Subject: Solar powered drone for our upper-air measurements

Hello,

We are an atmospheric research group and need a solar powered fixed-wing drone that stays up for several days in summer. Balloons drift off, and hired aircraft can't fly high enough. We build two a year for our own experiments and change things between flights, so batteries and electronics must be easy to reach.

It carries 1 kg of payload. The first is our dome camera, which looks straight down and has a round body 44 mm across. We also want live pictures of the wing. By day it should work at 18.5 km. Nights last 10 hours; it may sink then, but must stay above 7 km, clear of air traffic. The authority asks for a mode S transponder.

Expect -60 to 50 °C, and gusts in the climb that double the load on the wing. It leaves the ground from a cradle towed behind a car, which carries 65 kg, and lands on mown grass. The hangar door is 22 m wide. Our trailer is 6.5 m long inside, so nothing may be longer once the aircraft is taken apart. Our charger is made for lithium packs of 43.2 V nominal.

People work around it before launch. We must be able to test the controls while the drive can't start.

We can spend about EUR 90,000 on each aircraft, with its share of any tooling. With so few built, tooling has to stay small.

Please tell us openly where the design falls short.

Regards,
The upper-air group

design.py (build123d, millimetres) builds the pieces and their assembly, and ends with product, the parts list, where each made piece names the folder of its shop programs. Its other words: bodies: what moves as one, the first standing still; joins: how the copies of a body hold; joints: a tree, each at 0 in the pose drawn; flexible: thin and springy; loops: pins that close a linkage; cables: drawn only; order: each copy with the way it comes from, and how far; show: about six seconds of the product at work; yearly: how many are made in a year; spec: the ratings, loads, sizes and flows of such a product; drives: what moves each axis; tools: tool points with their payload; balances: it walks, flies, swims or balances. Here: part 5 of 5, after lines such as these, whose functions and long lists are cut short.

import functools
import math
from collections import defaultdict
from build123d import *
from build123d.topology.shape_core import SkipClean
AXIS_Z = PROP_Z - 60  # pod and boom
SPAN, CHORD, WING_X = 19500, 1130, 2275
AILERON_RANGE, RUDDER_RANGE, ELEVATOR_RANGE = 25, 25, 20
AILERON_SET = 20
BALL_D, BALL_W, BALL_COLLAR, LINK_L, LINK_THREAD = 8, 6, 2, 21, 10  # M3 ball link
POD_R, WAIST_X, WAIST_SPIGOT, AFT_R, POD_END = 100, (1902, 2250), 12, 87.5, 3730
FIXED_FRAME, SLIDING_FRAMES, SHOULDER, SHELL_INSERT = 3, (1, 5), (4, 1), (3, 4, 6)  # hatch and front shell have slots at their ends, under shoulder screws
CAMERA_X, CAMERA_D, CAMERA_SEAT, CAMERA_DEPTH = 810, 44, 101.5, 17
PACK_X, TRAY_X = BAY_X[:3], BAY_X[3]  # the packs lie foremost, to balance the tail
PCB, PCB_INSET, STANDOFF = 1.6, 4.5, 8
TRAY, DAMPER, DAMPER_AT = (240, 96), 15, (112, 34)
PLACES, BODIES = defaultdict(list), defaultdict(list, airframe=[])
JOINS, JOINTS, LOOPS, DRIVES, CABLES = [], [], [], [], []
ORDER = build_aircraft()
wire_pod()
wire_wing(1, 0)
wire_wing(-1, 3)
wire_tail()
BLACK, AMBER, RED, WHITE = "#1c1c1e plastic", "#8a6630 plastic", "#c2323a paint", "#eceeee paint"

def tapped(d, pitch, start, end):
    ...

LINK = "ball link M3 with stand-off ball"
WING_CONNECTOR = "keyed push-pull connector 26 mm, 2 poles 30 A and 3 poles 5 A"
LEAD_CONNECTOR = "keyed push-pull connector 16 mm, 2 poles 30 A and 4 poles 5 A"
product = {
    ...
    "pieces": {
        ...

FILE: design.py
        "Servo regulator": {"bought": "potted step-down regulator 18 to 60 V in, 8.4 V 10 A out, -55 C, with servo socket, and 1 W heater foil on a -40 C thermostat", "material": "aluminium", "finish": "aluminium", "grams": 20},
        "Ball link socket": {"bought": LINK, "material": "PA6-GF30", "finish": BLACK, "grams": 1, "threads": [tapped(3, 0.5, (LINK_L, 0, 0), (LINK_L - LINK_THREAD, 0, 0))]},
        "Ball link ball": {"bought": LINK, "material": "stainless steel", "finish": "stainless steel", "grams": 1},
        "Radio": {"bought": "command and video radio 5 V 4 W, with two video inputs and encoder", "material": "aluminium", "finish": "aluminium", "grams": 90},
        "Transponder": {"bought": "mode S transponder 5 V 2 W", "material": "aluminium", "finish": "black anodised aluminium", "grams": 70},
        "Satellite receiver": {"bought": "GNSS receiver with magnetometer 5 V 0.5 W", "material": "ASA", "finish": "white plastic", "grams": 30},
        "Air data unit": {"bought": "air data unit, total and static pressure sensors, 5 V 0.3 W", "material": "ASA", "finish": "grey plastic", "grams": 20},
        "Nose camera": {"bought": "dome camera 5 V 3 W, coaxial video output", "material": "ASA", "finish": BLACK, "grams": 180},
        "Wing camera": {"bought": "four-way camera 5 V 2 W, one quartered picture on a coaxial video output", "material": "ASA", "finish": BLACK, "grams": 45},
        "Satellite aerial": {"bought": "GNSS puck aerial 46 mm, through-hole mount", "material": "ASA", "finish": "white plastic", "grams": 25},
        "Transponder aerial": {"bought": "blade aerial 1090 MHz, through-hole mount", "material": "ASA", "finish": "white plastic", "grams": 10},
        "Arming plug": {"bought": "panel socket with anti-spark loop plug 60 V, two loops of 30 A, red", "material": "PA6", "finish": "#c2323a plastic", "grams": 20},
        "Array isolator": {"bought": "panel socket with loop plug 60 V, two loops of 30 A, black", "material": "PA6", "finish": BLACK, "grams": 20},
        "Master switch": {"bought": "sealed three-pole key switch 60 V 1 A", "material": "PA6", "finish": BLACK, "grams": 18},
        "Charge socket": {"bought": "keyed panel socket 60 V 30 A, with cap", "material": "PA6", "finish": BLACK, "grams": 14},
        "Wing socket": {"bought": WING_CONNECTOR, "material": "PA6", "finish": BLACK, "grams": 10},
        "Wing plug": {"bought": WING_CONNECTOR, "material": "PA6", "finish": BLACK, "grams": 16},
        "Lead socket": {"bought": LEAD_CONNECTOR, "material": "PA6", "finish": BLACK, "grams": 5},
        "Lead plug": {"bought": LEAD_CONNECTOR, "material": "PA6", "finish": BLACK, "grams": 8},
        "Damper": {"bought": "silicone rubber buffer mount 15 x 15 M4, two tapped holes", "material": "silicone", "finish": "black rubber", "grams": 7,
                   "threads": [tapped(4, 0.7, (0, 0, s * DAMPER / 2), (0, 0, s * (DAMPER / 2 - 5.5))) for s in (-1, 1)]},
        "Cable bush": {"bought": "silicone rubber grommet bush, 7 hole, 5.2 bore", "material": "silicone", "finish": "black rubber", "grams": 0.1},
        "Saddle grommet": {"bought": "silicone rubber grommet bush, 26 hole, 23.2 bore", "material": "silicone", "finish": "black rubber", "grams": 0.6},
        "Standoff": {"bought": "hexagon standoff M3 x 8, female-female, 5.5 across flats, glass-filled nylon", "material": "PA6-GF30", "finish": BLACK, "grams": 0.25,  # keeps a board's heat in
                     "threads": [tapped(3, 0.5, (0, 0, z), (0, 0, STANDOFF / 2)) for z in (0, STANDOFF)]},
        "Wave washer": {"bought": "wave spring washer for a 22 bore, 21.6 x 17.8 x 0.3, 2 free, 30 N at 1.2", "material": "spring steel", "finish": "bright steel", "grams": 0.3, "flexible": True},
        "Bearing inner ring": {"bought": "BEARING 6900"},
        "Bearing outer ring": {"bought": "BEARING 6900"},
        "Shaft nut, thread lock": {"bought": "ISO4035 M10x1"},
        "Hub screw, thread lock": {"bought": "ISO4762 M4x35"},
        "Blade bolt": {"bought": "ISO4762 M5x35"},
        "Blade nut": {"bought": "ISO7040 M5"},
        "Sensor nut, thread lock": {"bought": "ISO4035 M8x1"},
        "Spinner screw, thread lock": {"bought": "ISO4762 M4x10"},
        "Clamp screw, thread lock": {"bought": "ISO4762 M4x16"},  # tightened to 0.3 N m and no more; the slit stays open
        "Plate screw, thread lock": {"bought": "ISO4762 M4x8"},
        "Locking screw, thread lock": {"bought": "ISO7380 M4x6"},
        "Wing bolt, thread lock": {"bought": "ISO4762 M6x16"},
        "Tailplane bolt, thread lock": {"bought": "ISO7380 M5x16"},
        "Link screw, thread lock": {"bought": "ISO7380 M3x12"},
        "Boom bolt": {"bought": "ISO4762 M6x140"},
        "Boom nut": {"bought": "ISO7040 M6"},
        "Board screw, thread lock": {"bought": "ISO7380 M3x5"},
        "Damper screw, thread lock": {"bought": "ISO7380 M4x6"},
        "Tapping screw": {"bought": "TAPPING 2.9x9.5"},
        "Threaded insert": {"bought": "INSERT M5x8"},
        "Shell insert": {"bought": "INSERT M3x6"},
        "Disc spring": {"bought": "disc spring DIN 2093 A 12.5, 12.5 x 6.2 x 0.7, 1 free, 660 N at 0.78", "material": "spring steel", "finish": "bright steel", "grams": 0.5, "flexible": True},
        "Shell screw, nylon patch": {"bought": "low-head shoulder screw M3 x 5, shoulder 4 x 1, nylon patch, stainless steel", "material": "stainless steel", "finish": "stainless steel", "grams": 0.8,
                                     "threads": [{"male": True, "d": 3, "pitch": 0.5, "from": [0, 0, -SHOULDER[1]], "to": [0, 0, -SHOULDER[1] - 5]}]},
        "Hatch screw, nylon patch": {"bought": "ISO7380 M3x8"},
        "Hinge pin": {"bought": "clevis pin with head and groove 3 x 19, stainless steel", "material": "stainless steel", "finish": "stainless steel", "grams": 1.2},
        "Hinge clip": {"bought": "DIN6799 2.3"},
        "Pushrod stud": {"bought": "ROD M3x80"},
    },
    "bodies": dict(BODIES),
    # Glue is epoxy on the frame, heat-set adhesive under the films, and retaining compound on the rear bearing ring
    # Centre strip and nose lid are held by removable polyester tape with silicone adhesive, over their edges
    "joins": JOINS,
    "joints": JOINTS,
    "loops": LOOPS,
    "drives": DRIVES,  # at 18.5 km and 21 m/s the two propellers give 38 N at 2200 rpm and 2.5 N m each, against 24 N of drag
    # Array, 24 to 31 V, 12 A a string: two equal chains of modules, fed at the joint between them and looped at their far ends; red and black leads to its Tracker board.
    #   Each inner panel has two strings. In an outer panel the chains are two narrow modules and a full one; a twin jumper takes the inboard chain on to the last module.
    # Array bus, 36 to 50.4 V, 24 A a side: three Tracker boards in a chain, each limited to 8 A out; red twin lead (AWG 14, PTFE), a loop of the Array isolator, a 30 A fuse.
    # Battery bus, 43.2 V, 35 A: three Battery packs, each on a red twin lead (AWG 14) and a 30 A fuse of the Power board, which measures their current.
    #   The Master switch opens the packs' protection boards through the blue leads, heaters too; the Charge socket has a 20 A fuse.
    # Motor rail, 43.2 V, 16 A a motor at full power: a 25 A fuse each and a loop of the Arming plug, which cuts the motors and leaves the controls powered.
    #   Each Motor controller (40 A) has a red twin lead (AWG 12) and a grey throttle lead; its black leads go to the stator (phases, Hall sensors, thermistor) and the Index sensor.
    # Servos: a 2 A fuse and an orange lead each, at the bus's voltage (1.5 A at stall), to a Servo regulator that gives 8.4 V 10 A beside it; they hold their own encoders.
    # Avionics rail, 5 V, 3 A: fused converter on the Power board; grey link lead to the Flight computer board, with the six pulse lines and the battery monitor's bus.
    #   Grey leads, each behind a resetting fuse, to Radio, Transponder, Satellite receiver, Air data unit and both cameras; white tubes from the probe.
    #   Black coax from both cameras to the Radio's video inputs, and to the three aerials. Each board warms itself by a thermistor and resistors.
    # There is no brake and no fan: on command the controllers turn the propellers to the index, count on to level, and hold them there.
    "cables": CABLES,
    "order": ORDER,
    "balances": True,  # it flies; it starts from a cradle and lands on its nose and front skids with the blades parked level
    "tools": [{"on": "Nose camera-1", "at": [CAMERA_X, 0, AXIS_Z - POD_R], "payload_kg": 1}],
    # grams: the take-off mass, an estimate; watts: the mean draw by night. It stores the day's surplus as height, and does not hold 18.5 km in the dark:
    # it glides for 4.8 h down to 8 km and flies level there on 400 W for 5.2 h. With 70 W for heaters and avionics that is 2.8 of the packs' 3.6 kWh
    "spec": {"grams": 53000, "size": [None, SPAN, None], "volts": 43.2, "watts": 280, "run_hours": 10, "use": "outdoor", "celsius": [-60, 50], "rpm": 2200,
             "hot": {f"Battery pack-{k + 1}": 25 for k in range(len(PACK_X))}},
    "show": [
        {"move": {"right propeller": 360, "left propeller": 360, "right aileron servo": -AILERON_SET, "left aileron servo": AILERON_SET}, "seconds": 1},
        {"move": {"right propeller": 1440, "left propeller": 1440, "elevator servo": ELEVATOR_RANGE}, "seconds": 1.2, "steady": True},
        {"move": {"right propeller": 2520, "left propeller": 2520, "elevator servo": -ELEVATOR_RANGE / 2, "rudder servo": RUDDER_RANGE,
                  "right aileron servo": -2 * AILERON_SET, "left aileron servo": 2 * AILERON_SET}, "seconds": 1.4, "steady": True},
        {"move": {"right propeller": 3600, "left propeller": 3600, "elevator servo": 0, "rudder servo": -RUDDER_RANGE, "right aileron servo": 0, "left aileron servo": 0}, "seconds": 1.4, "steady": True},
        {"move": {"right propeller": 4320, "left propeller": 4320, "rudder servo": 0}, "seconds": 1, "steady": True},
    ],
}
